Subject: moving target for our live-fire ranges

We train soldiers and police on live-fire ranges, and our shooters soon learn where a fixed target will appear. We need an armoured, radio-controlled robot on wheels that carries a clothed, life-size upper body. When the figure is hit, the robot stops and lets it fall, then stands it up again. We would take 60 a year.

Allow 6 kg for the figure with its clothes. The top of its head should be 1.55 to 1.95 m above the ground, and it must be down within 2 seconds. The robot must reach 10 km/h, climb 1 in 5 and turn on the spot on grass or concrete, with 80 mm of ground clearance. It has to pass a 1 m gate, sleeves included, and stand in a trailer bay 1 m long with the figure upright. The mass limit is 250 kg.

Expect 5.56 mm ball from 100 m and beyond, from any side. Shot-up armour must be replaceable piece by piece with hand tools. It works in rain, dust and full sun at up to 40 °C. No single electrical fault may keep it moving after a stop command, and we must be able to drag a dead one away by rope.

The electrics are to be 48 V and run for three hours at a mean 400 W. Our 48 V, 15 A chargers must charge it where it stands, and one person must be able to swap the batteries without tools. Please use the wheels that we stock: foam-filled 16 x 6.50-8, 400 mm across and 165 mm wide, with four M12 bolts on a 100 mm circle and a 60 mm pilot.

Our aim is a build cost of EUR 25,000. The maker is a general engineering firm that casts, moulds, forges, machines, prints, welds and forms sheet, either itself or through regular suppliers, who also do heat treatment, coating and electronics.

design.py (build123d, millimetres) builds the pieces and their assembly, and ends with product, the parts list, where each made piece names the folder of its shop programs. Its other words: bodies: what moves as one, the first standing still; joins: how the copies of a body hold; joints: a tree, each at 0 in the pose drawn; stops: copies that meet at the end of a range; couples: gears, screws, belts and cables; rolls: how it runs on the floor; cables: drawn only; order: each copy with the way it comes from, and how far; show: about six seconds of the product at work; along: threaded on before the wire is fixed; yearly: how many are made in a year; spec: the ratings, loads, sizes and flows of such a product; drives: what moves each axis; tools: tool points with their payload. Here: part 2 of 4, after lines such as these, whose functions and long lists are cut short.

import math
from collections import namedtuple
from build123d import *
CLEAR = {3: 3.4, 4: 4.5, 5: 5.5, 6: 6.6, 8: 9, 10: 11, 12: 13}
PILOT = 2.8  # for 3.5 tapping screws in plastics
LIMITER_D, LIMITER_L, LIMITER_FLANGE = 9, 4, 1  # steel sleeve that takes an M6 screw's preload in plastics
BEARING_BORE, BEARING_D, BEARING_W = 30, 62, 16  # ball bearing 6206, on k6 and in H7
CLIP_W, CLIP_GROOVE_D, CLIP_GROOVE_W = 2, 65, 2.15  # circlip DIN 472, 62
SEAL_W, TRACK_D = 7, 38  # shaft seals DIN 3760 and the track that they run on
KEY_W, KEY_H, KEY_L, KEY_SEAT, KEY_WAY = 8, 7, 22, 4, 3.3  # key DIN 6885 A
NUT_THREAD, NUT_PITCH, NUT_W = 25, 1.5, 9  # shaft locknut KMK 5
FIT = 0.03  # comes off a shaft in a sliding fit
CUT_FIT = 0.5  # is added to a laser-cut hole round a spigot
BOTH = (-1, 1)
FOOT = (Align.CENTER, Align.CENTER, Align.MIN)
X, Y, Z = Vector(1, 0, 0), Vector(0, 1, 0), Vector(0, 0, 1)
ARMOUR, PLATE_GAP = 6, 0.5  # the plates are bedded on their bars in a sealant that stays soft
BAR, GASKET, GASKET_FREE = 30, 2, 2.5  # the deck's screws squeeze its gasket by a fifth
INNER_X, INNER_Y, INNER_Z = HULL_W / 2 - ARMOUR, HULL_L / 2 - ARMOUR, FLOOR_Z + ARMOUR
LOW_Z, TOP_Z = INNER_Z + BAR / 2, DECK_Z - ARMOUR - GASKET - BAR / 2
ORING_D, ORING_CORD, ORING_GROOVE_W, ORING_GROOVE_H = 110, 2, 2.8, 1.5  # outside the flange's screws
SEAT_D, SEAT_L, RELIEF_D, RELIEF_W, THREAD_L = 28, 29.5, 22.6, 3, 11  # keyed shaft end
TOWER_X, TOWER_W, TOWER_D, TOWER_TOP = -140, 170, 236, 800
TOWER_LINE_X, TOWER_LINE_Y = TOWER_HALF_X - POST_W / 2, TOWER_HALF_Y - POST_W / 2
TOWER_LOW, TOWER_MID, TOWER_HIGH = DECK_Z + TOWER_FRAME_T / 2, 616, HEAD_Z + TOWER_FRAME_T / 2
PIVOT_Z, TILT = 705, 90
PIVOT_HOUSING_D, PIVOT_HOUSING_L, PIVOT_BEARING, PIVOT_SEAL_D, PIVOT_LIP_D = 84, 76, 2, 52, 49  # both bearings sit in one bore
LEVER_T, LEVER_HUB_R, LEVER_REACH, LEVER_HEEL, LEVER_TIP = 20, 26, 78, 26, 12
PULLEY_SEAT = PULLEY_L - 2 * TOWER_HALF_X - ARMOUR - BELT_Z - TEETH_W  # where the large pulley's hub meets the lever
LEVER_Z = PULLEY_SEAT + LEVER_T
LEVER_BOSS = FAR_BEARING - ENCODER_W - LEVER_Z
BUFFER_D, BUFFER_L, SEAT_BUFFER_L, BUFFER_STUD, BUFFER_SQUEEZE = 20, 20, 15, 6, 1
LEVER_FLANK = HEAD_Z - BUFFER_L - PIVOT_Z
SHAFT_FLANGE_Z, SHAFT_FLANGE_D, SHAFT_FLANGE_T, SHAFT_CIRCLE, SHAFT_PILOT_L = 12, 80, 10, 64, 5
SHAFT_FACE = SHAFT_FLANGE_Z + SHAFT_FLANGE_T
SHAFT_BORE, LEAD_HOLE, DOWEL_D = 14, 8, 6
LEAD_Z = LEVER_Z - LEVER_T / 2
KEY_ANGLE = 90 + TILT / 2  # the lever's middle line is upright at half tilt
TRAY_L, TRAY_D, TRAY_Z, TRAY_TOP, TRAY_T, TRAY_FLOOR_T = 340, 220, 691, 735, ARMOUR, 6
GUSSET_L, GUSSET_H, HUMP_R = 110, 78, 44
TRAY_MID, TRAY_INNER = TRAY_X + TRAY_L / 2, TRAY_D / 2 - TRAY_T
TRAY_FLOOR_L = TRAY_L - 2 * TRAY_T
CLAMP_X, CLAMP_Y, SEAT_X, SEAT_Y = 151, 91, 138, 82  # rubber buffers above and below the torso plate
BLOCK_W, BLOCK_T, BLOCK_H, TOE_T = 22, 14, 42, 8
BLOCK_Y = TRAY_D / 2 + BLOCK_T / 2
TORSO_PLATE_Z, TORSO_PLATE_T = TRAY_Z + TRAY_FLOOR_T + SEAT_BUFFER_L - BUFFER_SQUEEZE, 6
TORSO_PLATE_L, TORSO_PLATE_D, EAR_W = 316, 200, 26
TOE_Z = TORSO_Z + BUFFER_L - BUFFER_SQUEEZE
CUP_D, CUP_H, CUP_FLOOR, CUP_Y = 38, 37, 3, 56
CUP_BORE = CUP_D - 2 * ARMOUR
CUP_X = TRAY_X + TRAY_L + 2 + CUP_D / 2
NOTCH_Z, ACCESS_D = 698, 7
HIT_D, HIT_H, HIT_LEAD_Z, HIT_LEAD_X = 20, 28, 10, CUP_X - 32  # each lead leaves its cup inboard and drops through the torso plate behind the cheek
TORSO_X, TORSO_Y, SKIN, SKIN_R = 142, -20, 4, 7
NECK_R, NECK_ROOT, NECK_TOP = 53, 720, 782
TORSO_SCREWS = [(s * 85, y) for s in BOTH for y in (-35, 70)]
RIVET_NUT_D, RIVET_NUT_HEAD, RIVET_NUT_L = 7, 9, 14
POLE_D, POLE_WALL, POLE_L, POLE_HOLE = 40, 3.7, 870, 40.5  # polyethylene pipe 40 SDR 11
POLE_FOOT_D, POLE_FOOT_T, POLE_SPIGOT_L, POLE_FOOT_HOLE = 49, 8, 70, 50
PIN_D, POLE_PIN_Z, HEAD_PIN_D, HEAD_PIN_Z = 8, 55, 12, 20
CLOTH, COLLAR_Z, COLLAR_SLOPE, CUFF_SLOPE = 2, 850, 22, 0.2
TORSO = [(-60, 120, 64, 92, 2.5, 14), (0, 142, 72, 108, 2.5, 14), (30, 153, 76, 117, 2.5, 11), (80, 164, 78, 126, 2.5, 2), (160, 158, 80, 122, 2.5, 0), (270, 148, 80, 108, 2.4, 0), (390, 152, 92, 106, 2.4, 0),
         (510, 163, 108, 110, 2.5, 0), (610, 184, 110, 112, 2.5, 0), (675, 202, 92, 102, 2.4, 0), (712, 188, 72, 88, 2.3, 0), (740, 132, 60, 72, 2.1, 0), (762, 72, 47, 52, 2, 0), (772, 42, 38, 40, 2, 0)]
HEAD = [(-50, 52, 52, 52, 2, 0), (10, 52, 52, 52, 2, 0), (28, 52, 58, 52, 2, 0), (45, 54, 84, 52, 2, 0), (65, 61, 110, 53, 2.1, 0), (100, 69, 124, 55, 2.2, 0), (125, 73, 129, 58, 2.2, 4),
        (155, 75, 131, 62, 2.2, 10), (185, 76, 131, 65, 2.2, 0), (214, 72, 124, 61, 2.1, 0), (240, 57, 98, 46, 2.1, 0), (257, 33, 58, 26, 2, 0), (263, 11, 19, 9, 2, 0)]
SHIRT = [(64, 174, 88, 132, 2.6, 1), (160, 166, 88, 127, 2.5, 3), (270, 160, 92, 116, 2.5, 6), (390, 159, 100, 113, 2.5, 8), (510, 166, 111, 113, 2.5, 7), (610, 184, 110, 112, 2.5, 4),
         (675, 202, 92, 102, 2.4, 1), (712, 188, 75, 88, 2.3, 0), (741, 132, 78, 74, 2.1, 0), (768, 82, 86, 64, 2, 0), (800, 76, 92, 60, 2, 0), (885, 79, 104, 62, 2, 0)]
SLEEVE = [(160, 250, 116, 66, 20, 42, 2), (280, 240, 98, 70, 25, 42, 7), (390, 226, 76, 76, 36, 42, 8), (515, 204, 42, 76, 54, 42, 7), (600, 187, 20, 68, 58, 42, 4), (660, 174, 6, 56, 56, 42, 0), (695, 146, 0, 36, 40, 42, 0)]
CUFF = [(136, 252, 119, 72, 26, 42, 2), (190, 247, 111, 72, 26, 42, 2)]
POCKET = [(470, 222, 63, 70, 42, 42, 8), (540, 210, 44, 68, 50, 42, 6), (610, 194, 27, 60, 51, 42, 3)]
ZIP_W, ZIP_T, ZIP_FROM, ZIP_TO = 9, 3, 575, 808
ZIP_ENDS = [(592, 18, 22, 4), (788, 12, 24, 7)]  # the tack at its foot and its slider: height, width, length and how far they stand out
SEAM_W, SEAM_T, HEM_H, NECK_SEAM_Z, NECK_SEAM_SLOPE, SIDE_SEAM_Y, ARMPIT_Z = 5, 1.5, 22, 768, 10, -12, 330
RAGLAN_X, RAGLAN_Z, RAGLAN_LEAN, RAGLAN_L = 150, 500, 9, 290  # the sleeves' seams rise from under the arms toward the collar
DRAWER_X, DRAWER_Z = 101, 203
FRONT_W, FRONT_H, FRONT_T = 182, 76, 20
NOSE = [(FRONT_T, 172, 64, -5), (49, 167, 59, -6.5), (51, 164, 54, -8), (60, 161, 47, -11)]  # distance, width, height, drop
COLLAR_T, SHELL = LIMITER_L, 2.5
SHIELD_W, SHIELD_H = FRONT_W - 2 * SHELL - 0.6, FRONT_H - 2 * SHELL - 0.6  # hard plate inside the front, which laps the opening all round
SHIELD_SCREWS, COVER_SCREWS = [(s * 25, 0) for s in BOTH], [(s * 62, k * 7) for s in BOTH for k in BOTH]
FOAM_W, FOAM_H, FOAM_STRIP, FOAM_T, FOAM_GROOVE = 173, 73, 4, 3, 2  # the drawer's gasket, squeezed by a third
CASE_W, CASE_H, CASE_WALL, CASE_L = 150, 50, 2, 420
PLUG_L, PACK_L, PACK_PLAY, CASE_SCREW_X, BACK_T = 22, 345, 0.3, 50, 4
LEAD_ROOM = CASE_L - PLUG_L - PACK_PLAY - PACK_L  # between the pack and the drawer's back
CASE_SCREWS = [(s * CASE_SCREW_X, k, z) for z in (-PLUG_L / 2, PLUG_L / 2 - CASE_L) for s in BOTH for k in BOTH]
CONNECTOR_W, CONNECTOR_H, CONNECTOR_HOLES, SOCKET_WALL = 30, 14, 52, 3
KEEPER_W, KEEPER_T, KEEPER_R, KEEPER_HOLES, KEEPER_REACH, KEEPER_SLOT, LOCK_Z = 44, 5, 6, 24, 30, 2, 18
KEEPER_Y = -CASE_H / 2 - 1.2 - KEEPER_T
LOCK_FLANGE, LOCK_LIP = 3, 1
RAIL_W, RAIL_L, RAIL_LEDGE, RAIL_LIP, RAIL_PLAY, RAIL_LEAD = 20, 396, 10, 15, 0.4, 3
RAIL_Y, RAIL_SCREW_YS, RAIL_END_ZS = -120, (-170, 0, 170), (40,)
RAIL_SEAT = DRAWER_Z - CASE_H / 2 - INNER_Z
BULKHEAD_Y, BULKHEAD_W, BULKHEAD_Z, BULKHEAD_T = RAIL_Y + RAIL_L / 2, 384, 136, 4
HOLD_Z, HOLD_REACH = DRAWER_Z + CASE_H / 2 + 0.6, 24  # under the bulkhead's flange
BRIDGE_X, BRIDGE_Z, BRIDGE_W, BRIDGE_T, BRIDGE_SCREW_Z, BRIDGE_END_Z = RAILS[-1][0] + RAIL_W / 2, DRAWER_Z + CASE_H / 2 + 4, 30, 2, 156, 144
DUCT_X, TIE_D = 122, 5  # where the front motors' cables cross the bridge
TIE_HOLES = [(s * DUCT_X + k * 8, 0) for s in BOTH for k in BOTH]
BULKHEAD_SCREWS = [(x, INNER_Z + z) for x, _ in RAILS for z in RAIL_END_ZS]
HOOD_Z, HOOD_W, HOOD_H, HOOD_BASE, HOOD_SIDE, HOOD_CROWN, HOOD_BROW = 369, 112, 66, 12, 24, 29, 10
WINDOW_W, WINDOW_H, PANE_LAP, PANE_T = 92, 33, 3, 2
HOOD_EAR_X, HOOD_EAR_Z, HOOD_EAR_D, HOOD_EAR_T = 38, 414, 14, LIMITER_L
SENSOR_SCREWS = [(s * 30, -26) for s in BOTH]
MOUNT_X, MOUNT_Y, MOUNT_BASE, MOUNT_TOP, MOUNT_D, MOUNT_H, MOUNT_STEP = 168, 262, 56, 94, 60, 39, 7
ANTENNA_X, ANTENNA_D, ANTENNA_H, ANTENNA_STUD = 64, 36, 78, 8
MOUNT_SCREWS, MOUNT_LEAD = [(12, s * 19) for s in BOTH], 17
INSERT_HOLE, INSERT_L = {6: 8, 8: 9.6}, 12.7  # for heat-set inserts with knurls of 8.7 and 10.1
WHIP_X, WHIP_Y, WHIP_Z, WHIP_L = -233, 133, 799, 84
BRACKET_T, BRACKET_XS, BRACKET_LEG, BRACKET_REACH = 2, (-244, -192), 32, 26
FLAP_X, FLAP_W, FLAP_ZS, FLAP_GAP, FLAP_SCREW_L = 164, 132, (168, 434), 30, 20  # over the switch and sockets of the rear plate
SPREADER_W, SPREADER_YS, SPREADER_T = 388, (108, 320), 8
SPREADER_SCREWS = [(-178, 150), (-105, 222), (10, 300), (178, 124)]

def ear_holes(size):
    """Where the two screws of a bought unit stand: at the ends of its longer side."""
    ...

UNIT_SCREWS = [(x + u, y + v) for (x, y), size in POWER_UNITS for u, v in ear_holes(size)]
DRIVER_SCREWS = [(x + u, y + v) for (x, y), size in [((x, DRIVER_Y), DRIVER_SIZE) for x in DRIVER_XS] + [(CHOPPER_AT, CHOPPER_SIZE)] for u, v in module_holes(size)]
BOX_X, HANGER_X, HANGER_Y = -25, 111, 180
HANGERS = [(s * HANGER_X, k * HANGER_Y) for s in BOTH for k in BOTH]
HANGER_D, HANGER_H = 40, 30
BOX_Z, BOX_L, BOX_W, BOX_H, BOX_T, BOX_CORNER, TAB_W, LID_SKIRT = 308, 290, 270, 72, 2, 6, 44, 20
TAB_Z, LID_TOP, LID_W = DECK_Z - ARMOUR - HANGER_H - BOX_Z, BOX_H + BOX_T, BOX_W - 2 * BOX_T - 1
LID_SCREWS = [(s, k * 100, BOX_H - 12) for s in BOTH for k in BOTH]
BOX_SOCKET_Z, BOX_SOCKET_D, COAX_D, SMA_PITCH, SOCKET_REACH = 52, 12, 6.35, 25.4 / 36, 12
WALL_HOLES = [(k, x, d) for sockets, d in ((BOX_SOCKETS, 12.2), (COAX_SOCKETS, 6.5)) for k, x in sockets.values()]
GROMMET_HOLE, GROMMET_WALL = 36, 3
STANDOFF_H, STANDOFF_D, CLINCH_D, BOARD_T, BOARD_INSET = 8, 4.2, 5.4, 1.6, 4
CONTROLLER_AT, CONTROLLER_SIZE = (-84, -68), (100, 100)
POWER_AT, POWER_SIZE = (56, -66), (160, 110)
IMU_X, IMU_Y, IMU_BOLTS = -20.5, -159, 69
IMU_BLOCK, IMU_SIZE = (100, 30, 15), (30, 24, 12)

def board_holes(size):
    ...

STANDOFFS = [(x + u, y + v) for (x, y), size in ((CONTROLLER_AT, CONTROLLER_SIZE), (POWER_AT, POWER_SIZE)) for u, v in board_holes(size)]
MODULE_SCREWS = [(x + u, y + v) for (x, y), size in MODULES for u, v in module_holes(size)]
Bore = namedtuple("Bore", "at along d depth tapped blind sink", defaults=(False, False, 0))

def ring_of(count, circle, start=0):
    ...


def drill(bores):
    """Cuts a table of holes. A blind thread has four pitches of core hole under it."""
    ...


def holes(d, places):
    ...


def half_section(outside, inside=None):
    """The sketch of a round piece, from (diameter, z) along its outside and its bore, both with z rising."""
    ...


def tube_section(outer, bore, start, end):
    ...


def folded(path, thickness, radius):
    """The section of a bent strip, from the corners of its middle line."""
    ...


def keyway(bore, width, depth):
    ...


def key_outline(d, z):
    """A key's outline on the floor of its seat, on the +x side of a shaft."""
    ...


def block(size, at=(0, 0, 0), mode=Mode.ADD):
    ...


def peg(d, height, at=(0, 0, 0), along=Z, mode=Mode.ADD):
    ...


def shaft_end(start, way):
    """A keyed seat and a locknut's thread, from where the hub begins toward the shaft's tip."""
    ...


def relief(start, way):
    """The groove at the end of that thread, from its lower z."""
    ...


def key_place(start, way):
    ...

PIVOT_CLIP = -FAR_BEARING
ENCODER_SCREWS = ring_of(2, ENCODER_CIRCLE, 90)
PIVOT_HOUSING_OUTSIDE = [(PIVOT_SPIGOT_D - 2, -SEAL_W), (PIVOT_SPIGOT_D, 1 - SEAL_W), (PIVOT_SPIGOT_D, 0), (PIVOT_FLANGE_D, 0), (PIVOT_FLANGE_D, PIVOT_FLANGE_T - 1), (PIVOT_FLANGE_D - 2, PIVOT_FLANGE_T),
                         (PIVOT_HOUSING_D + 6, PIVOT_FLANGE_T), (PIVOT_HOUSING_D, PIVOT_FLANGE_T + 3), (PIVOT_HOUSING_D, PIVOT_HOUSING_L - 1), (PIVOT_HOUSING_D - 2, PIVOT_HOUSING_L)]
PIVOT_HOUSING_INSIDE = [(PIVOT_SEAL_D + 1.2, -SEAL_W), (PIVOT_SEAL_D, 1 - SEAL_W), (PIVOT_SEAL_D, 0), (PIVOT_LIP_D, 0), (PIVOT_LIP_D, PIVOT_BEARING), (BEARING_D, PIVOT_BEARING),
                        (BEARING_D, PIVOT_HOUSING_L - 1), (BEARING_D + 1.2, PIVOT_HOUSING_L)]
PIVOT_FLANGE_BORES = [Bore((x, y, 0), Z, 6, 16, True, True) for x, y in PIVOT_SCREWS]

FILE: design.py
ENCODER_BORES = [Bore((x, y, PIVOT_HOUSING_L), -Z, 4, 10, True, True) for x, y in ENCODER_SCREWS]


def make_pivot_housing():
    with BuildPart() as housing:
        revolve(half_section(PIVOT_HOUSING_OUTSIDE, PIVOT_HOUSING_INSIDE), Axis.Z)
        peg(CLIP_GROOVE_D, CLIP_GROOVE_W, (0, 0, PIVOT_CLIP), mode=Mode.SUBTRACT)
        drill(PIVOT_FLANGE_BORES + ENCODER_BORES)
    return housing.part


SHAFT_END = (PULLEY_SEAT, -1)
SHAFT_TIP, SHAFT_BORE_END = SHAFT_FACE + SHAFT_PILOT_L, LEAD_Z - LEAD_HOLE
LEVER_KEY_Z = LEVER_Z + LEVER_BOSS - KEY_L / 2 - 1
SHAFT_OUTSIDE = [*shaft_end(*SHAFT_END)[::-1], (BEARING_BORE, PULLEY_SEAT + 2.5), (BEARING_BORE, -PIVOT_BEARING), (TRACK_D - 1, -PIVOT_BEARING), (TRACK_D, 1.5 - PIVOT_BEARING),
                 (TRACK_D, SHAFT_FLANGE_Z), (SHAFT_FLANGE_D - 1, SHAFT_FLANGE_Z), (SHAFT_FLANGE_D, SHAFT_FLANGE_Z + 0.5), (SHAFT_FLANGE_D, SHAFT_FACE - 0.5), (SHAFT_FLANGE_D - 1, SHAFT_FACE),
                 (BEARING_BORE, SHAFT_FACE), (BEARING_BORE, SHAFT_TIP - 1), (BEARING_BORE - 2, SHAFT_TIP)]
TRAY_BOLTS = ring_of(4, SHAFT_CIRCLE, 45)
SHAFT_BORES = [Bore((x, y, SHAFT_FACE), -Z, 8, SHAFT_FLANGE_T, True) for x, y in ring_of(4, SHAFT_CIRCLE)]
SHAFT_DOWEL = Bore((*ring_of(1, SHAFT_CIRCLE, -KEY_ANGLE)[0], SHAFT_FACE), -Z, DOWEL_D, SHAFT_FLANGE_T)
SHAFT_LEAD = Bore((-BEARING_BORE / 2, 0, LEAD_Z), X, LEAD_HOLE, BEARING_BORE / 2)


def make_pivot_shaft():
    """Hollow as far as the stop lever, where the hit sensors' leads come out."""
    with BuildPart() as shaft:
        revolve(half_section(SHAFT_OUTSIDE), Axis.Z)
        revolve(tube_section(SEAT_D, RELIEF_D, relief(*SHAFT_END), relief(*SHAFT_END) + RELIEF_W), Axis.Z, mode=Mode.SUBTRACT)
        drill([Bore((0, 0, SHAFT_TIP), -Z, SHAFT_BORE, SHAFT_TIP - SHAFT_BORE_END, sink=SHAFT_BORE + 2), *SHAFT_BORES, SHAFT_DOWEL, SHAFT_LEAD])
        extrude(key_outline(SEAT_D, key_place(*SHAFT_END)), amount=KEY_H, mode=Mode.SUBTRACT)
        extrude(key_outline(BEARING_BORE, LEVER_KEY_Z), amount=KEY_H, mode=Mode.SUBTRACT)
    return shaft.part


LEVER_BORE = BEARING_BORE + FIT
LEVER_LEAD = Bore((-LEVER_HUB_R, 0, LEVER_T / 2), X, LEAD_HOLE, LEVER_HUB_R)


def lever_outline():
    with BuildSketch() as outline:
        with Locations(Rot(0, 0, -KEY_ANGLE)):
            Polygon((0, 0), (LEVER_TIP, -LEVER_TIP), (LEVER_REACH, LEVER_FLANK - LEVER_TIP), (LEVER_REACH, LEVER_FLANK), (LEVER_HEEL, LEVER_FLANK), (0, LEVER_FLANK - LEVER_HEEL), align=None)
        mirror(about=Plane.XZ)
        Circle(LEVER_HUB_R)
        fillet(outline.vertices().filter_by(lambda v: abs(v.Y) > 1 and abs(math.hypot(v.X, v.Y) - LEVER_HUB_R) < 0.01), 10)
        fillet(outline.vertices().filter_by(lambda v: math.hypot(v.X, v.Y) > LEVER_REACH), 2)
    return outline.sketch


def make_stop_lever():
    """One finger meets its buffer with the torso upright, the other with it flat."""
    with BuildPart() as lever:
        extrude(lever_outline(), amount=LEVER_T)
        peg(TRACK_D, LEVER_BOSS, along=-Z)
        Hole(LEVER_BORE / 2)
        keyway(BEARING_BORE, KEY_W, KEY_WAY)
        drill([LEVER_LEAD])
    return lever.part


# ================================================================ tray
CHEEK_INSET = TRAY_L / 2 - CLAMP_X + BLOCK_W / 2 + 5  # keeps the armour off the clamp blocks and their welds
END_ARMOUR_W, END_ARMOUR_ZS, RIM_ARMOUR_DROP = 190, (-89, -35), 10
TRAY_CHEEK_SCREWS = [(TRAY_L / 2 + k * 120, 24) for k in (-1, 0, 1)]
TRAY_END_SCREWS = [(s * 60, sum(END_ARMOUR_ZS) / 2) for s in BOTH]
TRAY_RIM_SCREWS = [(k * 94, 22) for k in (-1, 0, 1)]
TRAY_CHEEK_BORES, TRAY_END_BORES, TRAY_RIM_BORES = ([Bore((x, y, TRAY_T), -Z, 6, TRAY_T, True) for x, y in places] for places in (TRAY_CHEEK_SCREWS, TRAY_END_SCREWS, TRAY_RIM_SCREWS))


def make_tray_cheek():
    with BuildPart() as cheek:
        with BuildSketch():
            Polygon((0, -GUSSET_H), (TRAY_T, -GUSSET_H), (GUSSET_L, 0), (TRAY_L, 0), (TRAY_L, TRAY_TOP - TRAY_Z), (0, TRAY_TOP - TRAY_Z), align=None)
        extrude(amount=TRAY_T)
        drill(TRAY_CHEEK_BORES)
    return cheek.part


def make_tray_end():
    with BuildPart() as end:
        with BuildSketch():
            with Locations((0, TRAY_TOP - PIVOT_Z)):
                Rectangle(2 * TRAY_INNER, TRAY_TOP - TRAY_Z + GUSSET_H, align=(Align.CENTER, Align.MAX))
            Circle(HUMP_R)
            holes(BEARING_BORE + CUT_FIT, [(0, 0)])
            holes(CLEAR[8], TRAY_BOLTS)
            holes(CLEAR[DOWEL_D], [(SHAFT_CIRCLE / 2, 0)])
        extrude(amount=TRAY_T)
        drill(TRAY_END_BORES)
    return end.part


def make_tray_rim():
    with BuildPart() as rim:
        with BuildSketch():
            Rectangle(2 * TRAY_INNER, TRAY_TOP - TRAY_Z, align=(Align.CENTER, Align.MIN))
            with Locations([(s * CUP_Y, NOTCH_Z - TRAY_Z) for s in BOTH]):
                RectangleRounded(EAR_W + 4, 2 * (TRAY_TOP - NOTCH_Z), 6, align=(Align.CENTER, Align.MIN), mode=Mode.SUBTRACT)
            holes(ACCESS_D, [(y, PIVOT_Z - TRAY_Z + z) for y, z in TRAY_BOLTS if z > 0])  # the driver's way to the upper screws
        extrude(amount=TRAY_T)
        drill(TRAY_RIM_BORES)
    return rim.part


def make_cheek_armour():
    """The tray's hard faces are screwed on, so that each can be renewed alone."""
    with BuildPart() as plate:
        with BuildSketch():
            near, far, top = CHEEK_INSET, TRAY_L - CHEEK_INSET, TRAY_TOP - TRAY_Z
            Polygon((near, (near - GUSSET_L) * GUSSET_H / (GUSSET_L - TRAY_T)), (GUSSET_L, 0), (far, 0), (far, top), (near, top), align=None)
            holes(CLEAR[6], TRAY_CHEEK_SCREWS)
        extrude(amount=ARMOUR)
    return plate.part


def make_end_armour():
    """Covers the end's foot, which shows below the tray's floor. Its heights are counted from the pivot."""
    with BuildPart() as plate:
        with BuildSketch():
            with Locations((0, sum(END_ARMOUR_ZS) / 2)):
                RectangleRounded(END_ARMOUR_W, END_ARMOUR_ZS[1] - END_ARMOUR_ZS[0], 5)
            holes(CLEAR[6], TRAY_END_SCREWS)
        extrude(amount=ARMOUR)
    return plate.part


def make_rim_armour():
    """Leaves room for the sensor cups. It comes off before the tray's own screws are reached."""
    with BuildPart() as plate:
        with BuildSketch():
            with Locations((0, -RIM_ARMOUR_DROP)):
                Rectangle(TRAY_D, TRAY_TOP - TRAY_Z + RIM_ARMOUR_DROP, align=(Align.CENTER, Align.MIN))
            with Locations([(s * CUP_Y, NOTCH_Z - TRAY_Z) for s in BOTH]):
                RectangleRounded(CUP_D + 6, 2 * (TRAY_TOP - NOTCH_Z), 6, align=(Align.CENTER, Align.MIN), mode=Mode.SUBTRACT)
            holes(CLEAR[6], TRAY_RIM_SCREWS)
        extrude(amount=ARMOUR)
    return plate.part


SEATS = [(s * SEAT_X, k * SEAT_Y) for s in BOTH for k in BOTH]
TRAY_FLOOR_BORES = [Bore((x, y, TRAY_FLOOR_T), -Z, 6, TRAY_FLOOR_T, True) for x, y in SEATS]


def make_tray_floor():
    with BuildPart() as floor:
        with BuildSketch():
            Rectangle(TRAY_FLOOR_L, 2 * TRAY_INNER)
            RectangleRounded(2 * SEAT_X - 2 * BUFFER_D, 2 * SEAT_Y - BUFFER_D, BUFFER_D, mode=Mode.SUBTRACT)  # lets sand and cases fall through
            with Locations((-TRAY_FLOOR_L / 2, 0)):
                RectangleRounded(8, BEARING_BORE + 6, 2, mode=Mode.SUBTRACT)
        extrude(amount=TRAY_FLOOR_T)
        drill(TRAY_FLOOR_BORES)
    return floor.part


BLOCK_Z = TOE_Z - BLOCK_H
BLOCK_BORES = [Bore((0, 0, BLOCK_H), -Z, CLEAR[6], BLOCK_H)]


def make_clamp_block():
    with BuildPart() as clamp:
        Box(BLOCK_W, BLOCK_T, BLOCK_H, align=FOOT)
        drill(BLOCK_BORES)
    return clamp.part


TOE_REACH = BLOCK_Y - CLAMP_Y
TOE_BORES = [Bore((0, y, TOE_T), -Z, 6, TOE_T, True) for y in (0, -TOE_REACH)]


def make_clamp_toe():
    """Drawn down on its block by a screw from below; its buffer presses on the torso plate."""
    with BuildPart() as toe:
        with BuildSketch():
            with Locations((0, -TOE_REACH / 2)):
                RectangleRounded(BLOCK_W - 2, TOE_REACH + BLOCK_T, 5)
        extrude(amount=TOE_T)
        drill(TOE_BORES)
    return toe.part


# ================================================================ mannequin
POLE_AT = (TORSO_X - TRAY_MID, TORSO_Y)
TORSO_PLATE_BORES = [Bore((CUP_X - TRAY_MID, s * CUP_Y, TORSO_PLATE_T), -Z, 6, TORSO_PLATE_T, True) for s in BOTH]


def make_torso_plate():
    """Floats between rubber buffers, so that the sensors on its ears feel hits and not the road."""
    with BuildPart() as plate:
        with BuildSketch():
            RectangleRounded(TORSO_PLATE_L, TORSO_PLATE_D, 5)
            with Locations([(CUP_X - TRAY_MID - EAR_W, s * CUP_Y) for s in BOTH]):
                SlotCenterToCenter(2 * EAR_W, EAR_W)
            holes(CLEAR[10], [POLE_AT])
            holes(ACCESS_D, [(HIT_LEAD_X - TRAY_MID, s * CUP_Y) for s in BOTH])
            holes(CLEAR[5], [(POLE_AT[0] + x, POLE_AT[1] + y) for x, y in TORSO_SCREWS])
        extrude(amount=TORSO_PLATE_T)
        drill(TORSO_PLATE_BORES)
    return plate.part


CUP_OUTSIDE = [(CUP_D - 1, 0), (CUP_D, 0.5), (CUP_D, CUP_H - 0.5), (CUP_D - 1, CUP_H)]
CUP_INSIDE = [(CLEAR[6], 0), (CLEAR[6], CUP_FLOOR), (CUP_BORE - 2, CUP_FLOOR), (CUP_BORE, CUP_FLOOR + 1), (CUP_BORE, CUP_H - 0.5), (CUP_BORE + 1, CUP_H)]
CUP_LEAD = Bore((-CUP_D / 2, 0, HIT_LEAD_Z), X, ACCESS_D, ARMOUR + 1)


def make_sensor_cup():
    with BuildPart() as cup:
        revolve(half_section(CUP_OUTSIDE, CUP_INSIDE), Axis.Z)
        drill([CUP_LEAD])
    return cup.part


POLE_SPIGOT_D, POLE_FOOT_H = POLE_D - 2 * POLE_WALL - 0.3, POLE_FOOT_T + POLE_SPIGOT_L
POLE_FOOT_OUTSIDE = [(POLE_FOOT_D, 0), (POLE_FOOT_D, POLE_FOOT_T - 1), (POLE_FOOT_D - 2, POLE_FOOT_T), (POLE_SPIGOT_D, POLE_FOOT_T), (POLE_SPIGOT_D, POLE_FOOT_H - 2), (POLE_SPIGOT_D - 2, POLE_FOOT_H)]
POLE_FOOT_THREAD = Bore((0, 0, 0), Z, 10, 24, True, True)
POLE_FOOT_PIN = Bore((0, -POLE_SPIGOT_D / 2, POLE_PIN_Z), Y, PIN_D, POLE_SPIGOT_D)


def make_pole_foot():
    with BuildPart() as foot:
        revolve(half_section(POLE_FOOT_OUTSIDE), Axis.Z)
        drill([POLE_FOOT_THREAD, POLE_FOOT_PIN])
    return foot.part


# A moulded torso varies in height, so the shop sets the jig for the upper hole from each one; here it is at its nominal place
POLE_BORES = [Bore((0, -POLE_D / 2, POLE_PIN_Z - POLE_FOOT_T), Y, PIN_D + 0.5, POLE_D), Bore((-POLE_D / 2, 0, NECK_TOP + HEAD_PIN_Z - POLE_FOOT_T), X, HEAD_PIN_D - 0.1, POLE_D)]


def make_pole():
    with BuildPart() as pole:
        revolve(tube_section(POLE_D, POLE_D - 2 * POLE_WALL, 0, POLE_L), Axis.Z)
        drill(POLE_BORES)
    return pole.part


HEAD_PIN_L = 2 * NECK_R - 2
HEAD_PIN_OUTSIDE = [(HEAD_PIN_D - 2, 0), (HEAD_PIN_D, 1), (HEAD_PIN_D, HEAD_PIN_L - 1), (HEAD_PIN_D - 2, HEAD_PIN_L)]
HEAD_PIN_KNURL = (HEAD_PIN_L + POLE_D - POLE_WALL) / 2  # it bites in the pole's wall on the side that it comes from


def make_head_pin():
    with BuildPart() as pin:
        revolve(half_section(HEAD_PIN_OUTSIDE), Axis.Z)
    return pin.part


def spread(rows, count):
    """Rows at even steps, on curves that pass through the given ones and never overshoot them."""
    steps = [math.hypot(b[0] - a[0], max(abs(v - u) for u, v in zip(a[1:4], b[1:4]))) for a, b in zip(rows, rows[1:])]
    rates = [[(v - u) / h for u, v in zip(a, b)] for a, b, h in zip(rows, rows[1:], steps)]
    slopes = [rates[0], *([2 * p * q / (p + q) if p * q > 0 else 0 for p, q in zip(a, b)] for a, b in zip(rates, rates[1:])), rates[-1]]
    out = []
    for i in range(count):
        s, k = i * sum(steps) / (count - 1), 0
        while k < len(steps) - 1 and s > steps[k]:
            s, k = s - steps[k], k + 1
        t, h = s / steps[k], steps[k]
        out.append([(1 + 2 * t) * (1 - t) ** 2 * a + t * (1 - t) ** 2 * h * p + t * t * (3 - 2 * t) * b + t * t * (t - 1) * h * q for a, b, p, q in zip(rows[k], rows[k + 1], slopes[k], slopes[k + 1])])
    return out


def oval(angle, z, half, front, back, fullness):
    c, s = math.cos(angle), math.sin(angle)
    r = (abs(c) ** fullness + abs(s) ** fullness) ** (-1 / fullness)
    return Vector(half * r * c, (back if s > 0 else front) * r * s, z)


def torso_point(angle, *row):
    p = oval(angle, *row[:5])
    return p - Y * math.copysign(row[5], p.Y) * math.exp(-((p.X / 32) ** 2))


def head_point(angle, *row):
    p = oval(angle, *row[:5])
    return p + X * math.copysign(row[5], p.X) * math.exp(-((p.Y / 18) ** 2))


def shirt_point(angle, *row):
    p = oval(angle, *row[:5])
    return p + Y * row[5] * math.sin(angle) * (1 - math.cos(abs(p.X) / 14 + p.Z / 110 * min(abs(p.X) / 60, 1))) / 2


def sleeve_point(angle, z, out, ahead, wide, thick, turn, fold):
    p = oval(angle, 0, wide, thick, thick, 2.2) * (1 + fold / 100 * math.cos(5 * angle + z / 130))
    return (p + Z * p.X * CUFF_SLOPE).rotate(Axis.Z, -turn) + Vector(out, -ahead, z)


def sections(rows, point, count, wall=0, ends=0, around=48):
    """Faces to loft through. With wall, those of the surface so far inside, which ends short by ends."""
    fine, half = 6 if wall else 1, around // 2
    grid = [[point(2 * math.pi * (j / around + 0.25), *row) for j in range(around)] for row in spread(rows, (count - 1) * fine + 1)]
    if wall:
        last = len(grid) - 1
        normal = lambda i, j: (grid[i][(j + 1) % around] - grid[i][j - 1]).cross(grid[min(i + 1, last)][j] - grid[max(i - 1, 0)][j]).normalized()
        moved = [[p - normal(i, j) * wall for j, p in enumerate(line)] for i, line in enumerate(grid)]
        levels = [rows[0][0] + ends, *[sum(p.Z for p in line) / around for line in moved[fine:-1:fine]], rows[-1][0] - ends]

        def level_point(j, z):
            i = next((i for i in range(1, last) if moved[i][j].Z > z), last)
            a, b = moved[i - 1][j], moved[i][j]
            return a + (b - a) * ((z - a.Z) / (b.Z - a.Z))

        grid = [[level_point(j, z) for j in range(around)] for z in levels]

    def side(line, j):
        ways = [(line[(k + 1) % around] - line[k % around - 1]) / 2 for k in (j, j + half)]
        return Edge.make_spline([line[(j + k) % around] for k in range(half + 1)], ways, parameters=list(range(half + 1)), scale=False)

    return [Face(Wire([side(line, 0), side(line, half)])) for line in grid]


def moulded(rows, point, count, wall):
    """A lofted body that is cut off at its base, with that edge rounded; with wall, the room inside it."""
    with BuildPart() as body:
        loft(sections(rows, point, count, wall, wall))
        split(bisect_by=Plane.XY.offset(wall))
        fillet(body.faces().sort_by(Axis.Z)[0].edges(), SKIN_R - wall)
    return body.part


def torso_form(wall=0):
    """The outside of the torso, which is the hollow of its mould."""
    with BuildPart() as form:
        add(moulded(TORSO, torso_point, 42, wall))
        peg(2 * (NECK_R - wall), NECK_TOP - NECK_ROOT - wall, (0, 0, NECK_ROOT))
        fillet(form.faces().sort_by(Axis.Z)[-1].edges(), SKIN_R - wall)
    return form.part


TORSO_BORES = [Bore((0, 0, 0), Z, POLE_FOOT_HOLE, 2 * SKIN), Bore((0, 0, NECK_TOP), -Z, POLE_HOLE, 2 * SKIN), *[Bore((x, y, 0), Z, RIVET_NUT_D, 2 * SKIN, sink=RIVET_NUT_HEAD) for x, y in TORSO_SCREWS]]


def make_torso():
    with BuildPart() as torso:
        add(torso_form())
        drill(TORSO_BORES)
        add(torso_form(SKIN), mode=Mode.SUBTRACT)
    return torso.part


def head_form(wall=0):
    return moulded(HEAD, head_point, 32, wall)


HEAD_SHELL_BORES = [Bore((0, 0, 0), Z, POLE_HOLE, 2 * SKIN), Bore((-NECK_R, 0, HEAD_PIN_Z), X, HEAD_PIN_D + 0.5, 2 * NECK_R)]


def make_head():
    with BuildPart() as head:
        add(head_form())
        add(head_form(SKIN), mode=Mode.SUBTRACT)
        drill(HEAD_SHELL_BORES)
    return head.part


def shirt_form(cloth):
    """Body and sleeves as one solid: the room inside the shirt, or with cloth its outside."""
    grown = lambda rows, by: [(*row[:3], row[3] + by, row[4] + by, *row[5:]) for row in rows]
    with BuildPart() as form:
        loft(sections(grown(SLEEVE, cloth) if cloth else [(CUFF[0][0] - 10, *SLEEVE[0][1:]), *SLEEVE[1:-1], (SLEEVE[-1][0] - CLOTH, *SLEEVE[-1][1:])], sleeve_point, 18, around=30))
        if cloth:
            loft(sections(grown(CUFF, cloth), sleeve_point, 2, around=30))
            loft(sections(grown(POCKET, cloth), sleeve_point, 5, around=30))
        mirror(about=Plane.YZ)
        loft(sections(SHIRT, shirt_point, 36, -cloth))
    return form.part


def shirt_seams():
    """Thin slices of a slightly larger shirt, which stand out as its hem and seams."""
    span = 2 * SHIRT[6][1]
    with BuildPart() as seams:
        block((span, span, HEM_H), (0, 0, SHIRT[0][0] + CLOTH))
        block((span, SEAM_W, ARMPIT_Z - SHIRT[0][0] - HEM_H), (0, SIDE_SEAM_Y, SHIRT[0][0] + HEM_H))
        with Locations(Location((0, 0, NECK_SEAM_Z), (NECK_SEAM_SLOPE, 0, 0))):
            Box(span, span, SEAM_W)
        with Locations([Location((s * RAGLAN_X, 0, RAGLAN_Z), (0, -s * RAGLAN_LEAN, 0)) for s in BOTH]):
            Box(SEAM_W, span, RAGLAN_L, align=FOOT)
        loft(sections(SHIRT, shirt_point, 36, -CLOTH - SEAM_T), mode=Mode.INTERSECT)
    return seams.part


def make_shirt():
    with BuildPart() as shirt:
        add(shirt_form(CLOTH))
        add(shirt_seams())
        front = [(-row[2], row[0]) for row in spread(SHIRT, 36) if ZIP_FROM < row[0] < ZIP_TO]
        with BuildSketch(Plane.YZ):
            with BuildLine():
                outer = Spline(*[(y - CLOTH - ZIP_T, z) for y, z in front])
                Polyline(outer @ 1, (0, front[-1][1]), (0, front[0][1]), outer @ 0)
            make_face()
        extrude(amount=ZIP_W / 2, both=True)
        for z, width, length, proud in ZIP_ENDS:
            depth = CLOTH + proud - min(front, key=lambda p: abs(p[1] - z))[0]
            block((width, depth, length), (0, -depth / 2, z - length / 2))
        add(shirt_form(0), mode=Mode.SUBTRACT)
        split(bisect_by=Plane.XY.rotated((COLLAR_SLOPE, 0, 0)).offset(COLLAR_Z * math.cos(math.radians(COLLAR_SLOPE))), keep=Keep.BOTTOM)
    return shirt.part


# ================================================================ battery drawers
CASE_BORES = [Bore((x, k * CASE_H / 2, z), -k * Y, 3.9, CASE_WALL) for x, k, z in CASE_SCREWS]
PLUG_W, PLUG_H, PLUG_BOSS = CASE_W - 2 * CASE_WALL - 0.6, CASE_H - 2 * CASE_WALL - 0.6, 9


def make_battery_case():
    with BuildPart() as case:
        with BuildSketch():
            Rectangle(CASE_W, CASE_H)
            Rectangle(CASE_W - 2 * CASE_WALL, CASE_H - 2 * CASE_WALL, mode=Mode.SUBTRACT)
        extrude(amount=-CASE_L)
        drill(CASE_BORES)
    return case.part


def case_plug():
    """The hollow spigot that enters the case, from z = 0 inward, with bosses for its four screws."""
    with BuildPart() as plug:
        with BuildSketch():
            RectangleRounded(PLUG_W, PLUG_H, 2)
        extrude(amount=-PLUG_L)
        chamfer(plug.faces().sort_by(Axis.Z)[0].edges(), 1)
        block((PLUG_W - 2 * SHELL, PLUG_H - 2 * SHELL, PLUG_L), (0, 0, -PLUG_L), Mode.SUBTRACT)
        for x, k, z in CASE_SCREWS[:4]:
            peg(9, PLUG_BOSS, (x, k * PLUG_H / 2, z), -k * Y)
            drill([Bore((x, k * PLUG_H / 2, z), -k * Y, PILOT, PLUG_BOSS)])
    return plug.part


LOCK_SEAT = KEEPER_Y - LIMITER_L
POCKET_W, POCKET_H, POCKET_Y, POCKET_FLARE = KEEPER_W + 2, KEEPER_T + 0.6, KEEPER_Y + KEEPER_T / 2 + 0.3, 1.6  # the keeper's way into the drawer's front


def front_body(wall=0):
    """Flange and nose of the drawer's front, less the finger grip; with wall, the room inside."""
    with BuildPart() as body:
        with BuildSketch(Plane.XY.offset(wall)):
            RectangleRounded(FRONT_W - 2 * wall, FRONT_H - 2 * wall, 8 - wall)
        extrude(amount=FRONT_T - 2 * wall)
        if not wall:
            fillet(body.faces().sort_by(Axis.Z)[-1].edges(), 0.9)
        for z, width, height, drop in NOSE:
            with BuildSketch(Plane.XY.offset(z - wall)):
                with Locations((0, drop)):
                    RectangleRounded(width - 2 * wall, height - 2 * wall, 6 - wall)
        loft(ruled=True)
        block((120 + 2 * wall, 22 + 2 * wall, 18 + 2 * wall), (0, -28, 35 - wall), Mode.SUBTRACT)  # finger grip underneath
    return body.part


def foam_outline(more=0):
    with BuildSketch() as outline:
        RectangleRounded(FOAM_W + 2 * more, FOAM_H + 2 * more, FOAM_STRIP + 2 + more)
        RectangleRounded(FOAM_W - 2 * (FOAM_STRIP + more), FOAM_H - 2 * (FOAM_STRIP + more), 2 - more, mode=Mode.SUBTRACT)
    return outline.sketch


def make_drawer_gasket():
    with BuildPart() as gasket:
        extrude(foam_outline(), amount=FOAM_T)
    return gasket.part


def make_battery_collar():
    """Closes the case and carries the gasket; the armour and the front are screwed to it from behind."""
    with BuildPart() as collar:
        with BuildSketch():
            RectangleRounded(FRONT_W, FRONT_H, 8)
        extrude(amount=COLLAR_T)
        add(case_plug())
        extrude(foam_outline(0.3), amount=FOAM_GROOVE, mode=Mode.SUBTRACT)
        block((POCKET_W + POCKET_FLARE, POCKET_H + POCKET_FLARE + 2, FOAM_GROOVE), (0, POCKET_Y - 1, 0), Mode.SUBTRACT)  # the keeper's way is open to the gasket's groove
        for z, flare in ((FOAM_GROOVE, POCKET_FLARE), (COLLAR_T, 0)):
            with BuildSketch(Plane((0, POCKET_Y, z))):
                Rectangle(POCKET_W + flare, POCKET_H + flare)
        loft(mode=Mode.SUBTRACT)
        drill([Bore((x, y, COLLAR_T), -Z, d, COLLAR_T) for d, places in ((LIMITER_D, SHIELD_SCREWS), (3.9, COVER_SCREWS)) for x, y in places])
    return collar.part


SHIELD_BORES = [Bore((x, y, ARMOUR), -Z, 6, ARMOUR, True) for x, y in SHIELD_SCREWS]


def make_drawer_armour():
    """A hit presses it against the front plate. The keeper's steel fills its notch, which lies lower than the pack."""
    with BuildPart() as shield:
        with BuildSketch():
            RectangleRounded(SHIELD_W, SHIELD_H, 6)
            with Locations((0, POCKET_Y + POCKET_H / 2)):
                RectangleRounded(POCKET_W + 2, 4 * POCKET_H, 1, align=(Align.CENTER, Align.MAX), mode=Mode.SUBTRACT)
            holes(ARMOUR, COVER_SCREWS)
        extrude(amount=ARMOUR)
        drill(SHIELD_BORES)
    return shield.part


def make_battery_front():
    """A cover over the armour, with the finger grip and the lock; it is renewed when it is shot up."""
    with BuildPart() as front:
        add(front_body())
        add(front_body(SHELL), mode=Mode.SUBTRACT)
        split(bisect_by=Plane.XY.offset(COLLAR_T))
        seat = COLLAR_T + ARMOUR
        block((POCKET_W + 2 * SHELL, 12, KEEPER_REACH + 2 + SHELL - seat), (0, KEEPER_Y + 1.5, seat))
        block((POCKET_W, POCKET_H, KEEPER_REACH + 2 - seat), (0, POCKET_Y, seat), Mode.SUBTRACT)
        for x, y in COVER_SCREWS:
            peg(9, NOSE[-1][0] - 1 - seat, (x, y, seat))
        drill([Bore((x, y, seat), Z, PILOT, 12) for x, y in COVER_SCREWS])
        with Locations(Plane((0, -FRONT_H / 2, LOCK_Z), z_dir=-Y)):
            CounterBoreHole(LIMITER_D / 2, 6, FRONT_H / 2 + LOCK_SEAT, FRONT_H / 2 + KEEPER_Y + KEEPER_T + 4)
    return front.part


def make_battery_back():
    """Two legs hold the pack off; between them its leads are joined to the plug before all goes into the case."""
    with BuildPart() as back:
        block((CASE_W, CASE_H, BACK_T))
        chamfer(back.faces().sort_by(Axis.Z)[-1].edges(), 2)
        add(case_plug())
        for s in BOTH:
            block((2 * SHELL, PLUG_H - 2 * SHELL, LEAD_ROOM - PACK_PLAY), (s * (PLUG_W / 2 - 1.5 * SHELL), 0, PACK_PLAY - LEAD_ROOM))
            peg(10, 6, (s * CONNECTOR_HOLES / 2, 0, 0), -Z)
        block((CONNECTOR_W + 0.6, CONNECTOR_H + 0.6, BACK_T), mode=Mode.SUBTRACT)
        drill([Bore((s * CONNECTOR_HOLES / 2, 0, BACK_T), -Z, PILOT, BACK_T + 6) for s in BOTH])
    return back.part


KEEPER_LEG_Z, KEEPER_END_Y = -ARMOUR - BAR - KEEPER_T, INNER_Z + 3 - DRAWER_Z
KEEPER_SCREWS = [(s * KEEPER_HOLES / 2, LOW_Z - DRAWER_Z, KEEPER_LEG_Z) for s in BOTH]
KEEPER_BORES = [Bore((0, KEEPER_Y, LOCK_Z), Y, 5, KEEPER_T, True)]


def make_battery_keeper():
    """A tongue that reaches out under the drawer; the captive lock screw draws the drawer's front onto it. Its slots set its height."""
    with BuildPart() as keeper:
        y, z = KEEPER_Y + KEEPER_T / 2, KEEPER_LEG_Z + KEEPER_T / 2
        extrude(Plane.YZ * folded([(KEEPER_END_Y, z), (y, z), (y, KEEPER_REACH)], KEEPER_T, KEEPER_R), amount=KEEPER_W / 2, both=True)
        with BuildSketch(Plane.XY.offset(KEEPER_LEG_Z)):
            with Locations([at[:2] for at in KEEPER_SCREWS]):
                SlotCenterToCenter(KEEPER_SLOT, CLEAR[6], rotation=90)
        extrude(amount=KEEPER_T, mode=Mode.SUBTRACT)
        drill(KEEPER_BORES)
    return keeper.part


RAIL_H = RAIL_SEAT + RAIL_LIP
RAIL_BORES = [
    *[Bore((0, y, 0), Z, 6, 18, True, True) for y in RAIL_SCREW_YS],
    *[Bore((0, s * RAIL_L / 2, z), -s * Y, 6, 20, True, True) for s in BOTH for z in RAIL_END_ZS],
    Bore((RAIL_W / 2, 0, BRIDGE_SCREW_Z - INNER_Z), -X, 6, RAIL_W, True),
]

def make_battery_rail():
    with BuildPart() as rail:
        Box(RAIL_W, RAIL_L, RAIL_H, align=FOOT)
        block((RAIL_LEDGE, RAIL_L, RAIL_LIP), (-RAIL_LEDGE / 2, 0, RAIL_SEAT), Mode.SUBTRACT)
        chamfer(rail.edges().filter_by(Axis.Z).filter_by(lambda e: abs(e.center().X) < 0.1), RAIL_LEAD)
        drill(RAIL_BORES)
    return rail.part


SOCKET_SCREWS = [(s * DRAWER_X + k * CONNECTOR_HOLES / 2, DRAWER_Z) for s in BOTH for k in BOTH]
BULKHEAD_BORES = [Bore((x, z, BULKHEAD_T), -Z, 4, BULKHEAD_T, True) for x, z in SOCKET_SCREWS]
SOCKET_W, SOCKET_H = CONNECTOR_W + 2 * SOCKET_WALL, CONNECTOR_H + 2 * SOCKET_WALL


def make_bulkhead():
    """Its flange holds the drawers' inner ends down, so that bumps don't load the plugs."""
    with BuildPart() as bulkhead:
        t = BULKHEAD_T / 2
        extrude(Plane.YZ * folded([(BULKHEAD_Z, t), (HOLD_Z + t, t), (HOLD_Z + t, -HOLD_REACH)], BULKHEAD_T, BULKHEAD_T), amount=BULKHEAD_W / 2, both=True)
        with BuildSketch():
            with Locations([(s * DRAWER_X, DRAWER_Z) for s in BOTH]):
                RectangleRounded(SOCKET_W + 2, SOCKET_H + 2, 2)
        extrude(amount=BULKHEAD_T, mode=Mode.SUBTRACT)
        drill([Bore((x, z, BULKHEAD_T), -Z, CLEAR[6], BULKHEAD_T) for x, z in BULKHEAD_SCREWS] + BULKHEAD_BORES)
    return bulkhead.part


def make_cable_bridge():
    """Keeps the front motors' cables off the drawers. Its height is counted from the ground."""
    with BuildPart() as bridge:
        x, z = BRIDGE_X + BRIDGE_T / 2, BRIDGE_Z + BRIDGE_T / 2
        extrude(Plane.XZ * folded([(-x, BRIDGE_END_Z), (-x, z), (x, z), (x, BRIDGE_END_Z)], BRIDGE_T, BRIDGE_T), amount=BRIDGE_W / 2, both=True)
        drill([Bore((s * BRIDGE_X, 0, BRIDGE_SCREW_Z), s * X, CLEAR[6], BRIDGE_T) for s in BOTH] + [Bore((*at, BRIDGE_Z), Z, TIE_D, BRIDGE_T) for at in TIE_HOLES])
    return bridge.part


# ================================================================ fittings outside
def make_hood():
    with BuildPart() as hood:
        with BuildSketch():
            RectangleRounded(HOOD_W, HOOD_H, 3)
        extrude(amount=HOOD_BASE)
        with BuildSketch(Plane.XZ.offset(HOOD_H / 2 - 1)):
            with BuildLine():
                half = HOOD_W / 2 - 2
                Polyline((half, HOOD_SIDE), (half, HOOD_BASE), (-half, HOOD_BASE), (-half, HOOD_SIDE))
                ThreePointArc((-half, HOOD_SIDE), (0, HOOD_CROWN), (half, HOOD_SIDE))
            make_face()
        extrude(amount=HOOD_BROW + 1 - HOOD_H)
        ear = HOOD_EAR_Z - HOOD_Z
        with BuildSketch():
            with Locations([(s * HOOD_EAR_X, ear - HOOD_EAR_D / 2) for s in BOTH]):
                SlotCenterToCenter(HOOD_EAR_D, HOOD_EAR_D, rotation=90)
        extrude(amount=HOOD_EAR_T)
        with BuildSketch():
            RectangleRounded(WINDOW_W, WINDOW_H, 2)
        extrude(amount=HOOD_CROWN, mode=Mode.SUBTRACT)
        block((WINDOW_W + 2 * PANE_LAP + 0.6, WINDOW_H + 2 * PANE_LAP + 0.6, PANE_T + 0.2), mode=Mode.SUBTRACT)
        drill([Bore((s * HOOD_EAR_X, ear, HOOD_EAR_T), -Z, LIMITER_D, HOOD_EAR_T) for s in BOTH] + [Bore((x, y, 0), Z, PILOT, 14) for x, y in SENSOR_SCREWS])
    return hood.part


MOUNT_BORES = [Bore((x, y, 0), Z, INSERT_HOLE[6], INSERT_L + 3) for x, y in MOUNT_SCREWS] + [Bore((ANTENNA_X, 0, MOUNT_H), -Z, INSERT_HOLE[8], INSERT_L)]


def make_antenna_mount():
    with BuildPart() as mount:
        with BuildSketch(Plane.XZ):
            Polygon((0, 0), (MOUNT_BASE, 0), (MOUNT_BASE, MOUNT_STEP), (MOUNT_TOP, MOUNT_H - 2), (MOUNT_TOP, MOUNT_H), (0, MOUNT_H), align=None)
        extrude(amount=MOUNT_D / 2, both=True)
        with BuildSketch(Plane.XZ):  # hollow, with the lead's way
            Polygon((4, 0), (MOUNT_BASE - 4, 0), (MOUNT_BASE - 4, MOUNT_STEP + 2), (MOUNT_TOP - 9, MOUNT_H - 4), (4, MOUNT_H - 4), align=None)
        extrude(amount=MOUNT_D / 2 - 4, both=True, mode=Mode.SUBTRACT)
        for x, y in MOUNT_SCREWS:
            peg(18, MOUNT_H, (x, y, 0))
        peg(20, INSERT_L, (ANTENNA_X, 0, MOUNT_H), -Z)
        drill(MOUNT_BORES)
    return mount.part


BRACKET_TOP, BRACKET_X = WHIP_Z - BRACKET_T / 2 - TOWER_HIGH, TOWER_X - TOWER_LINE_X


def make_whip_bracket():
    """Its origin is the tower's screw that holds it; z runs outward from the wall."""
    with BuildPart() as bracket:
        top, x = BRACKET_TOP, BRACKET_X
        extrude(Plane.YZ.offset(x - BRACKET_XS[1]) * folded([(top - BRACKET_LEG, BRACKET_T / 2), (top, BRACKET_T / 2), (top, BRACKET_REACH)], BRACKET_T, BRACKET_T), amount=BRACKET_XS[1] - BRACKET_XS[0], dir=X)
        drill([Bore((0, 0, BRACKET_T), -Z, CLEAR[10], BRACKET_T), Bore((x - WHIP_X, top + BRACKET_T / 2, WHIP_Y - TOWER_D / 2), -Y, CLEAR[6], BRACKET_T)])
    return bracket.part


# ================================================================ electrics
SPREADER_BORES = [Bore((x, y, SPREADER_T), -Z, d, SPREADER_T, True) for d, places in ((6, SPREADER_SCREWS), (4, UNIT_SCREWS)) for x, y in places]


def make_heat_spreader():
    with BuildPart() as spreader:
        with BuildSketch():
            with Locations((0, sum(SPREADER_YS) / 2)):
                RectangleRounded(SPREADER_W, SPREADER_YS[1] - SPREADER_YS[0], 6)
            holes(CLEAR[8], DRIVER_SCREWS)
        extrude(amount=SPREADER_T)
        drill(SPREADER_BORES)
    return spreader.part


def make_electronics_pan():
    """Four tabs rise from its long walls and hang from the rubber mounts."""
    with BuildPart() as pan:
        t, x, y = BOX_T / 2, (BOX_L - BOX_T) / 2, (BOX_W - BOX_T) / 2
        reach = HANGER_Y + TAB_W / 2
        extrude(Plane.YZ * folded([(-y, BOX_H), (-y, t), (y, t), (y, BOX_H)], BOX_T, BOX_T), amount=BOX_L / 2 - BOX_CORNER, both=True)
        extrude(Plane.XZ * folded([(-x, BOX_H), (-x, t), (x, t), (x, BOX_H)], BOX_T, BOX_T), amount=BOX_W / 2 - BOX_CORNER, both=True)
        for at, side in HANGERS:
            k = math.copysign(1, side)
            extrude(Plane.YZ.offset(at) * folded([(k * y, BOX_H), (k * y, TAB_Z - t), (k * reach, TAB_Z - t)], BOX_T, BOX_T), amount=TAB_W / 2, both=True)
        drill([Bore((*at, TAB_Z), -Z, CLEAR[10], BOX_T) for at in HANGERS])
        drill([Bore((*at, BOX_T), -Z, d, BOX_T) for d, places in ((STANDOFF_D, STANDOFFS), (CLEAR[4], MODULE_SCREWS)) for at in places])
        drill([Bore((s * BOX_L / 2, v, w), -s * X, CLINCH_D, BOX_T) for s, v, w in LID_SCREWS])
        drill([Bore((x, k * BOX_W / 2, BOX_SOCKET_Z), -k * Y, d, BOX_T) for k, x, d in WALL_HOLES])
    return pan.part


def make_electronics_lid():
    with BuildPart() as lid:
        x, top = (BOX_L + BOX_T) / 2, LID_TOP + BOX_T / 2
        extrude(Plane.XZ * folded([(-x, BOX_H - LID_SKIRT), (-x, top), (x, top), (x, BOX_H - LID_SKIRT)], BOX_T, BOX_T), amount=LID_W / 2, both=True)
        drill([Bore((s * (BOX_L / 2 + BOX_T), v, w), -s * X, CLEAR[4], BOX_T) for s, v, w in LID_SCREWS])
    return lid.part


def bare_board(size):
    with BuildPart() as board:
        with BuildSketch():
            Rectangle(*size)
            holes(3.2, board_holes(size))
        extrude(amount=BOARD_T)
    return board.part


def make_controller_board():
    return bare_board(CONTROLLER_SIZE)


def make_power_board():
    return bare_board(POWER_SIZE)


IMU_BLOCK_BORES = [Bore((s * IMU_BOLTS / 2, 0, 0), Z, 10, IMU_BLOCK[2], True) for s in BOTH] + [Bore((x, y, 0), Z, 4, IMU_BLOCK[2], True) for x, y in ear_holes(IMU_SIZE)]


def make_inertial_block():
    with BuildPart() as seat:
        block(IMU_BLOCK)
        drill(IMU_BLOCK_BORES)
    return seat.part


# ================================================================ bought: fasteners
def make_button_screw(d, length):
    """ISO 7380."""
    r, h = (0.875 if d > 4 else 0.95) * d, 0.55 * d
    with BuildPart() as screw:
        with BuildSketch(Plane.XZ):
            with BuildLine():
                Polyline((0.35 * d, h), (0, h), (0, -length), (d / 2, -length), (d / 2, 0), (r, 0), (r, 0.15 * h))
                RadiusArc((r, 0.15 * h), (0.35 * d, h), -d)
            make_face()
        revolve(axis=Axis.Z)
        with BuildSketch(Plane.XY.offset(h)):
            RegularPolygon(0.3 * d, 6, major_radius=False)
        extrude(amount=-0.55 * h, mode=Mode.SUBTRACT)
    return screw.part


def make_socket_screw(d, length, sunk=False):
    """ISO 4762, or sunk ISO 10642."""
    head = [(d, -0.62 * d), (2.24 * d, 0)] if sunk else [(d, 0), (1.5 * d + 1, 0), (1.5 * d + 1, d)]
    with BuildPart() as screw:
        revolve(half_section([(d, -length), *head]), Axis.Z)
        with BuildSketch(Plane.XY.offset(head[-1][1])):
            RegularPolygon(0.36 * d, 6, major_radius=False)
        extrude(amount=-0.45 * d, mode=Mode.SUBTRACT)
    return screw.part


def make_hexagon_screw(d, flats, head, length):
    """ISO 4017, threaded up to its head."""
    with BuildPart() as screw:
        with BuildSketch():
            RegularPolygon(flats / 2, 6, major_radius=False)
        extrude(amount=head)
        peg(d, length, along=-Z)
    return screw.part


def make_tapping_screw(d, length):
    with BuildPart() as screw:
        revolve(half_section([(1, -length), (d, 0.8 * d - length), (d, 0), (1.9 * d, 0), (1.9 * d, 0.45 * d), (1.3 * d, 0.8 * d)]), Axis.Z)
    return screw.part


def make_nut(d, flats, height):
    with BuildPart() as nut:
        with BuildSketch():
            RegularPolygon(flats / 2, 6, major_radius=False)
        extrude(amount=height)
        Hole(d / 2)
    return nut.part


def make_ring(outer, bore, height, start=0):
    """A washer, a standoff, or one ring of a bearing."""
    with BuildPart() as ring:
        revolve(tube_section(outer, bore, start, start + height), Axis.Z)
    return ring.part


def make_spring_pin(d, length):
    """ISO 8750, as it is squeezed in its hole."""
    with BuildPart() as pin:
        revolve(half_section([(d - 0.6, 0), (d, 1.5), (d, length - 1.5), (d - 0.6, length)], [(0.6 * d, 0), (0.6 * d, length)]), Axis.Z)
    return pin.part


def make_clinch_nut():
    with BuildPart() as nut:
        revolve(half_section([(CLINCH_D, -0.9), (CLINCH_D, 0), (7.9, 0), (7.9, 2)], [(4, -0.9), (4, 2)]), Axis.Z)
    return nut.part


def make_limiter():
    with BuildPart() as sleeve:
        revolve(tube_section(LIMITER_D, CLEAR[6], -LIMITER_L, 0), Axis.Z)
        revolve(tube_section(11.5, CLEAR[6], 0, LIMITER_FLANGE), Axis.Z)
    return sleeve.part


LOCK_WAIST = LOCK_FLANGE + LIMITER_L


def make_lock_sleeve():
    """The screw's thread is turned through its lip once; after that it cannot drop out."""
    with BuildPart() as sleeve:
        outside = [(LIMITER_D, -LIMITER_L), (LIMITER_D, 0), (11.5, 0), (11.5, LOCK_FLANGE)]
        revolve(half_section(outside, [(CLEAR[6], -LIMITER_L), (CLEAR[6], LOCK_FLANGE - LOCK_LIP), (5, LOCK_FLANGE - LOCK_LIP), (5, LOCK_FLANGE)]), Axis.Z)
    return sleeve.part


def make_lock_screw():
    with BuildPart() as screw:
        tip = -LOCK_WAIST - KEEPER_T
        revolve(half_section([(4, tip), (5, tip + 0.5), (5, -LOCK_WAIST), (3.8, -LOCK_WAIST), (3.8, 0), (16, 0), (16, 4.5), (15, 5)]), Axis.Z)
    return screw.part


EYE_SHANK = 25


def make_tow_eye():
    with BuildPart() as eye:
        revolve(half_section([(10, -EYE_SHANK), (10, 0), (25, 0), (25, 3), (18, 8)]), Axis.Z)
        with Locations(Plane((0, 0, 23.5), z_dir=X)):
            Torus(17.5, 5)
    return eye.part


PILLAR_THREAD = Bore((0, 0, FLAP_GAP), -Z, 10, 18)


def make_flap_pillar():
    with BuildPart() as pillar:
        add(make_hexagon_screw(10, 17, FLAP_GAP, EYE_SHANK))
        drill([PILLAR_THREAD])
    return pillar.part


def make_flap_screw():
    """Turned by hand."""
    with BuildPart() as screw:
        revolve(half_section([(10, -FLAP_SCREW_L), (10, 0), (20, 0), (20, 8), (30, 8), (30, 16)]), Axis.Z)
    return screw.part


def make_rivet_nut():
    """As set in the torso's wall."""
    d, head = RIVET_NUT_D, RIVET_NUT_HEAD
    with BuildPart() as nut:
        revolve(half_section([(head, 0), (d, (head - d) / 2), (d, SKIN), (d + 3, SKIN), (d + 3, SKIN + 1.5), (d, SKIN + 2), (d, RIVET_NUT_L)], [(5, 0), (5, RIVET_NUT_L)]), Axis.Z)
    return nut.part


def make_locknut():
    with BuildPart() as nut:
        revolve(half_section([(32, 0), (38, 1.7), (38, NUT_W)], [(NUT_THREAD, 0), (NUT_THREAD, NUT_W)]), Axis.Z)
        with PolarLocations(19, 4):
            Box(4, 5, 2 * NUT_W, mode=Mode.SUBTRACT)
    return nut.part


def make_key():
    with BuildPart() as key:
        extrude(key_outline(2 * KEY_SEAT, 0), amount=KEY_H)
    return key.part


def make_circlip():
    with BuildPart() as clip:
        with BuildSketch():
            Circle(CLIP_GROOVE_D / 2)
            with Locations((1.2, 0)):
                Circle(28.2, mode=Mode.SUBTRACT)
            with Locations([(27, s * 9) for s in BOTH]):
                Circle(4)
                Circle(1.25, mode=Mode.SUBTRACT)
            with Locations((30, 0)):
                Rectangle(14, 11, mode=Mode.SUBTRACT)
        extrude(amount=CLIP_W)
    return clip.part


# ================================================================ bought: seals and rubber parts
def make_shaft_seal(outer):
    with BuildPart() as seal:
        revolve(half_section([(outer, 0), (outer, SEAL_W)], [(outer - 4, 0), (outer - 4, 4.5), (TRACK_D + 5, 4.5), (TRACK_D + 4, 1), (TRACK_D, 2), (TRACK_D + 2, 4.5), (TRACK_D, SEAL_W)]), Axis.Z)
    return seal.part


def make_o_ring():
    with BuildPart() as ring:
        Torus((ORING_D + ORING_CORD) / 2, ORING_CORD / 2)
    return ring.part


def make_buffer(length):
    with BuildPart() as buffer:
        revolve(half_section([(6, -BUFFER_STUD), (6, 0), (BUFFER_D, 0), (BUFFER_D, length - 1), (BUFFER_D - 2, length)]), Axis.Z)
    return buffer.part


HANGER_THREADS = [Bore((0, 0, 0), Z, 10, 12), Bore((0, 0, HANGER_H), -Z, 10, 12)]


def make_hanger():
    with BuildPart() as mount:
        revolve(half_section([(HANGER_D, 0), (HANGER_D, 3), (HANGER_D - 5, HANGER_H / 2), (HANGER_D, HANGER_H - 3), (HANGER_D, HANGER_H)]), Axis.Z)
        drill(HANGER_THREADS)
    return mount.part


def make_grommet():
    with BuildPart() as grommet:
        hole, sheet = GROMMET_HOLE, ARMOUR
        lip, bore = hole + 3, hole - 2 * GROMMET_WALL
        revolve(half_section([(lip - 2, -2), (lip, 0), (hole, 0), (hole, sheet), (lip, sheet), (lip - 2, sheet + 2)], [(bore, -2), (bore, sheet + 2)]), Axis.Z)
    return grommet.part


def make_lead_bush():
    """Keeps a hit sensor's lead off the edges of its cup and of the torso plate."""
    with BuildPart() as bush:
        revolve(half_section([(ACCESS_D, -ARMOUR - 1), (ACCESS_D, 0), (ACCESS_D + 2, 0), (ACCESS_D + 2, 1)], [(3, -ARMOUR - 1), (3, 1)]), Axis.Z)
    return bush.part
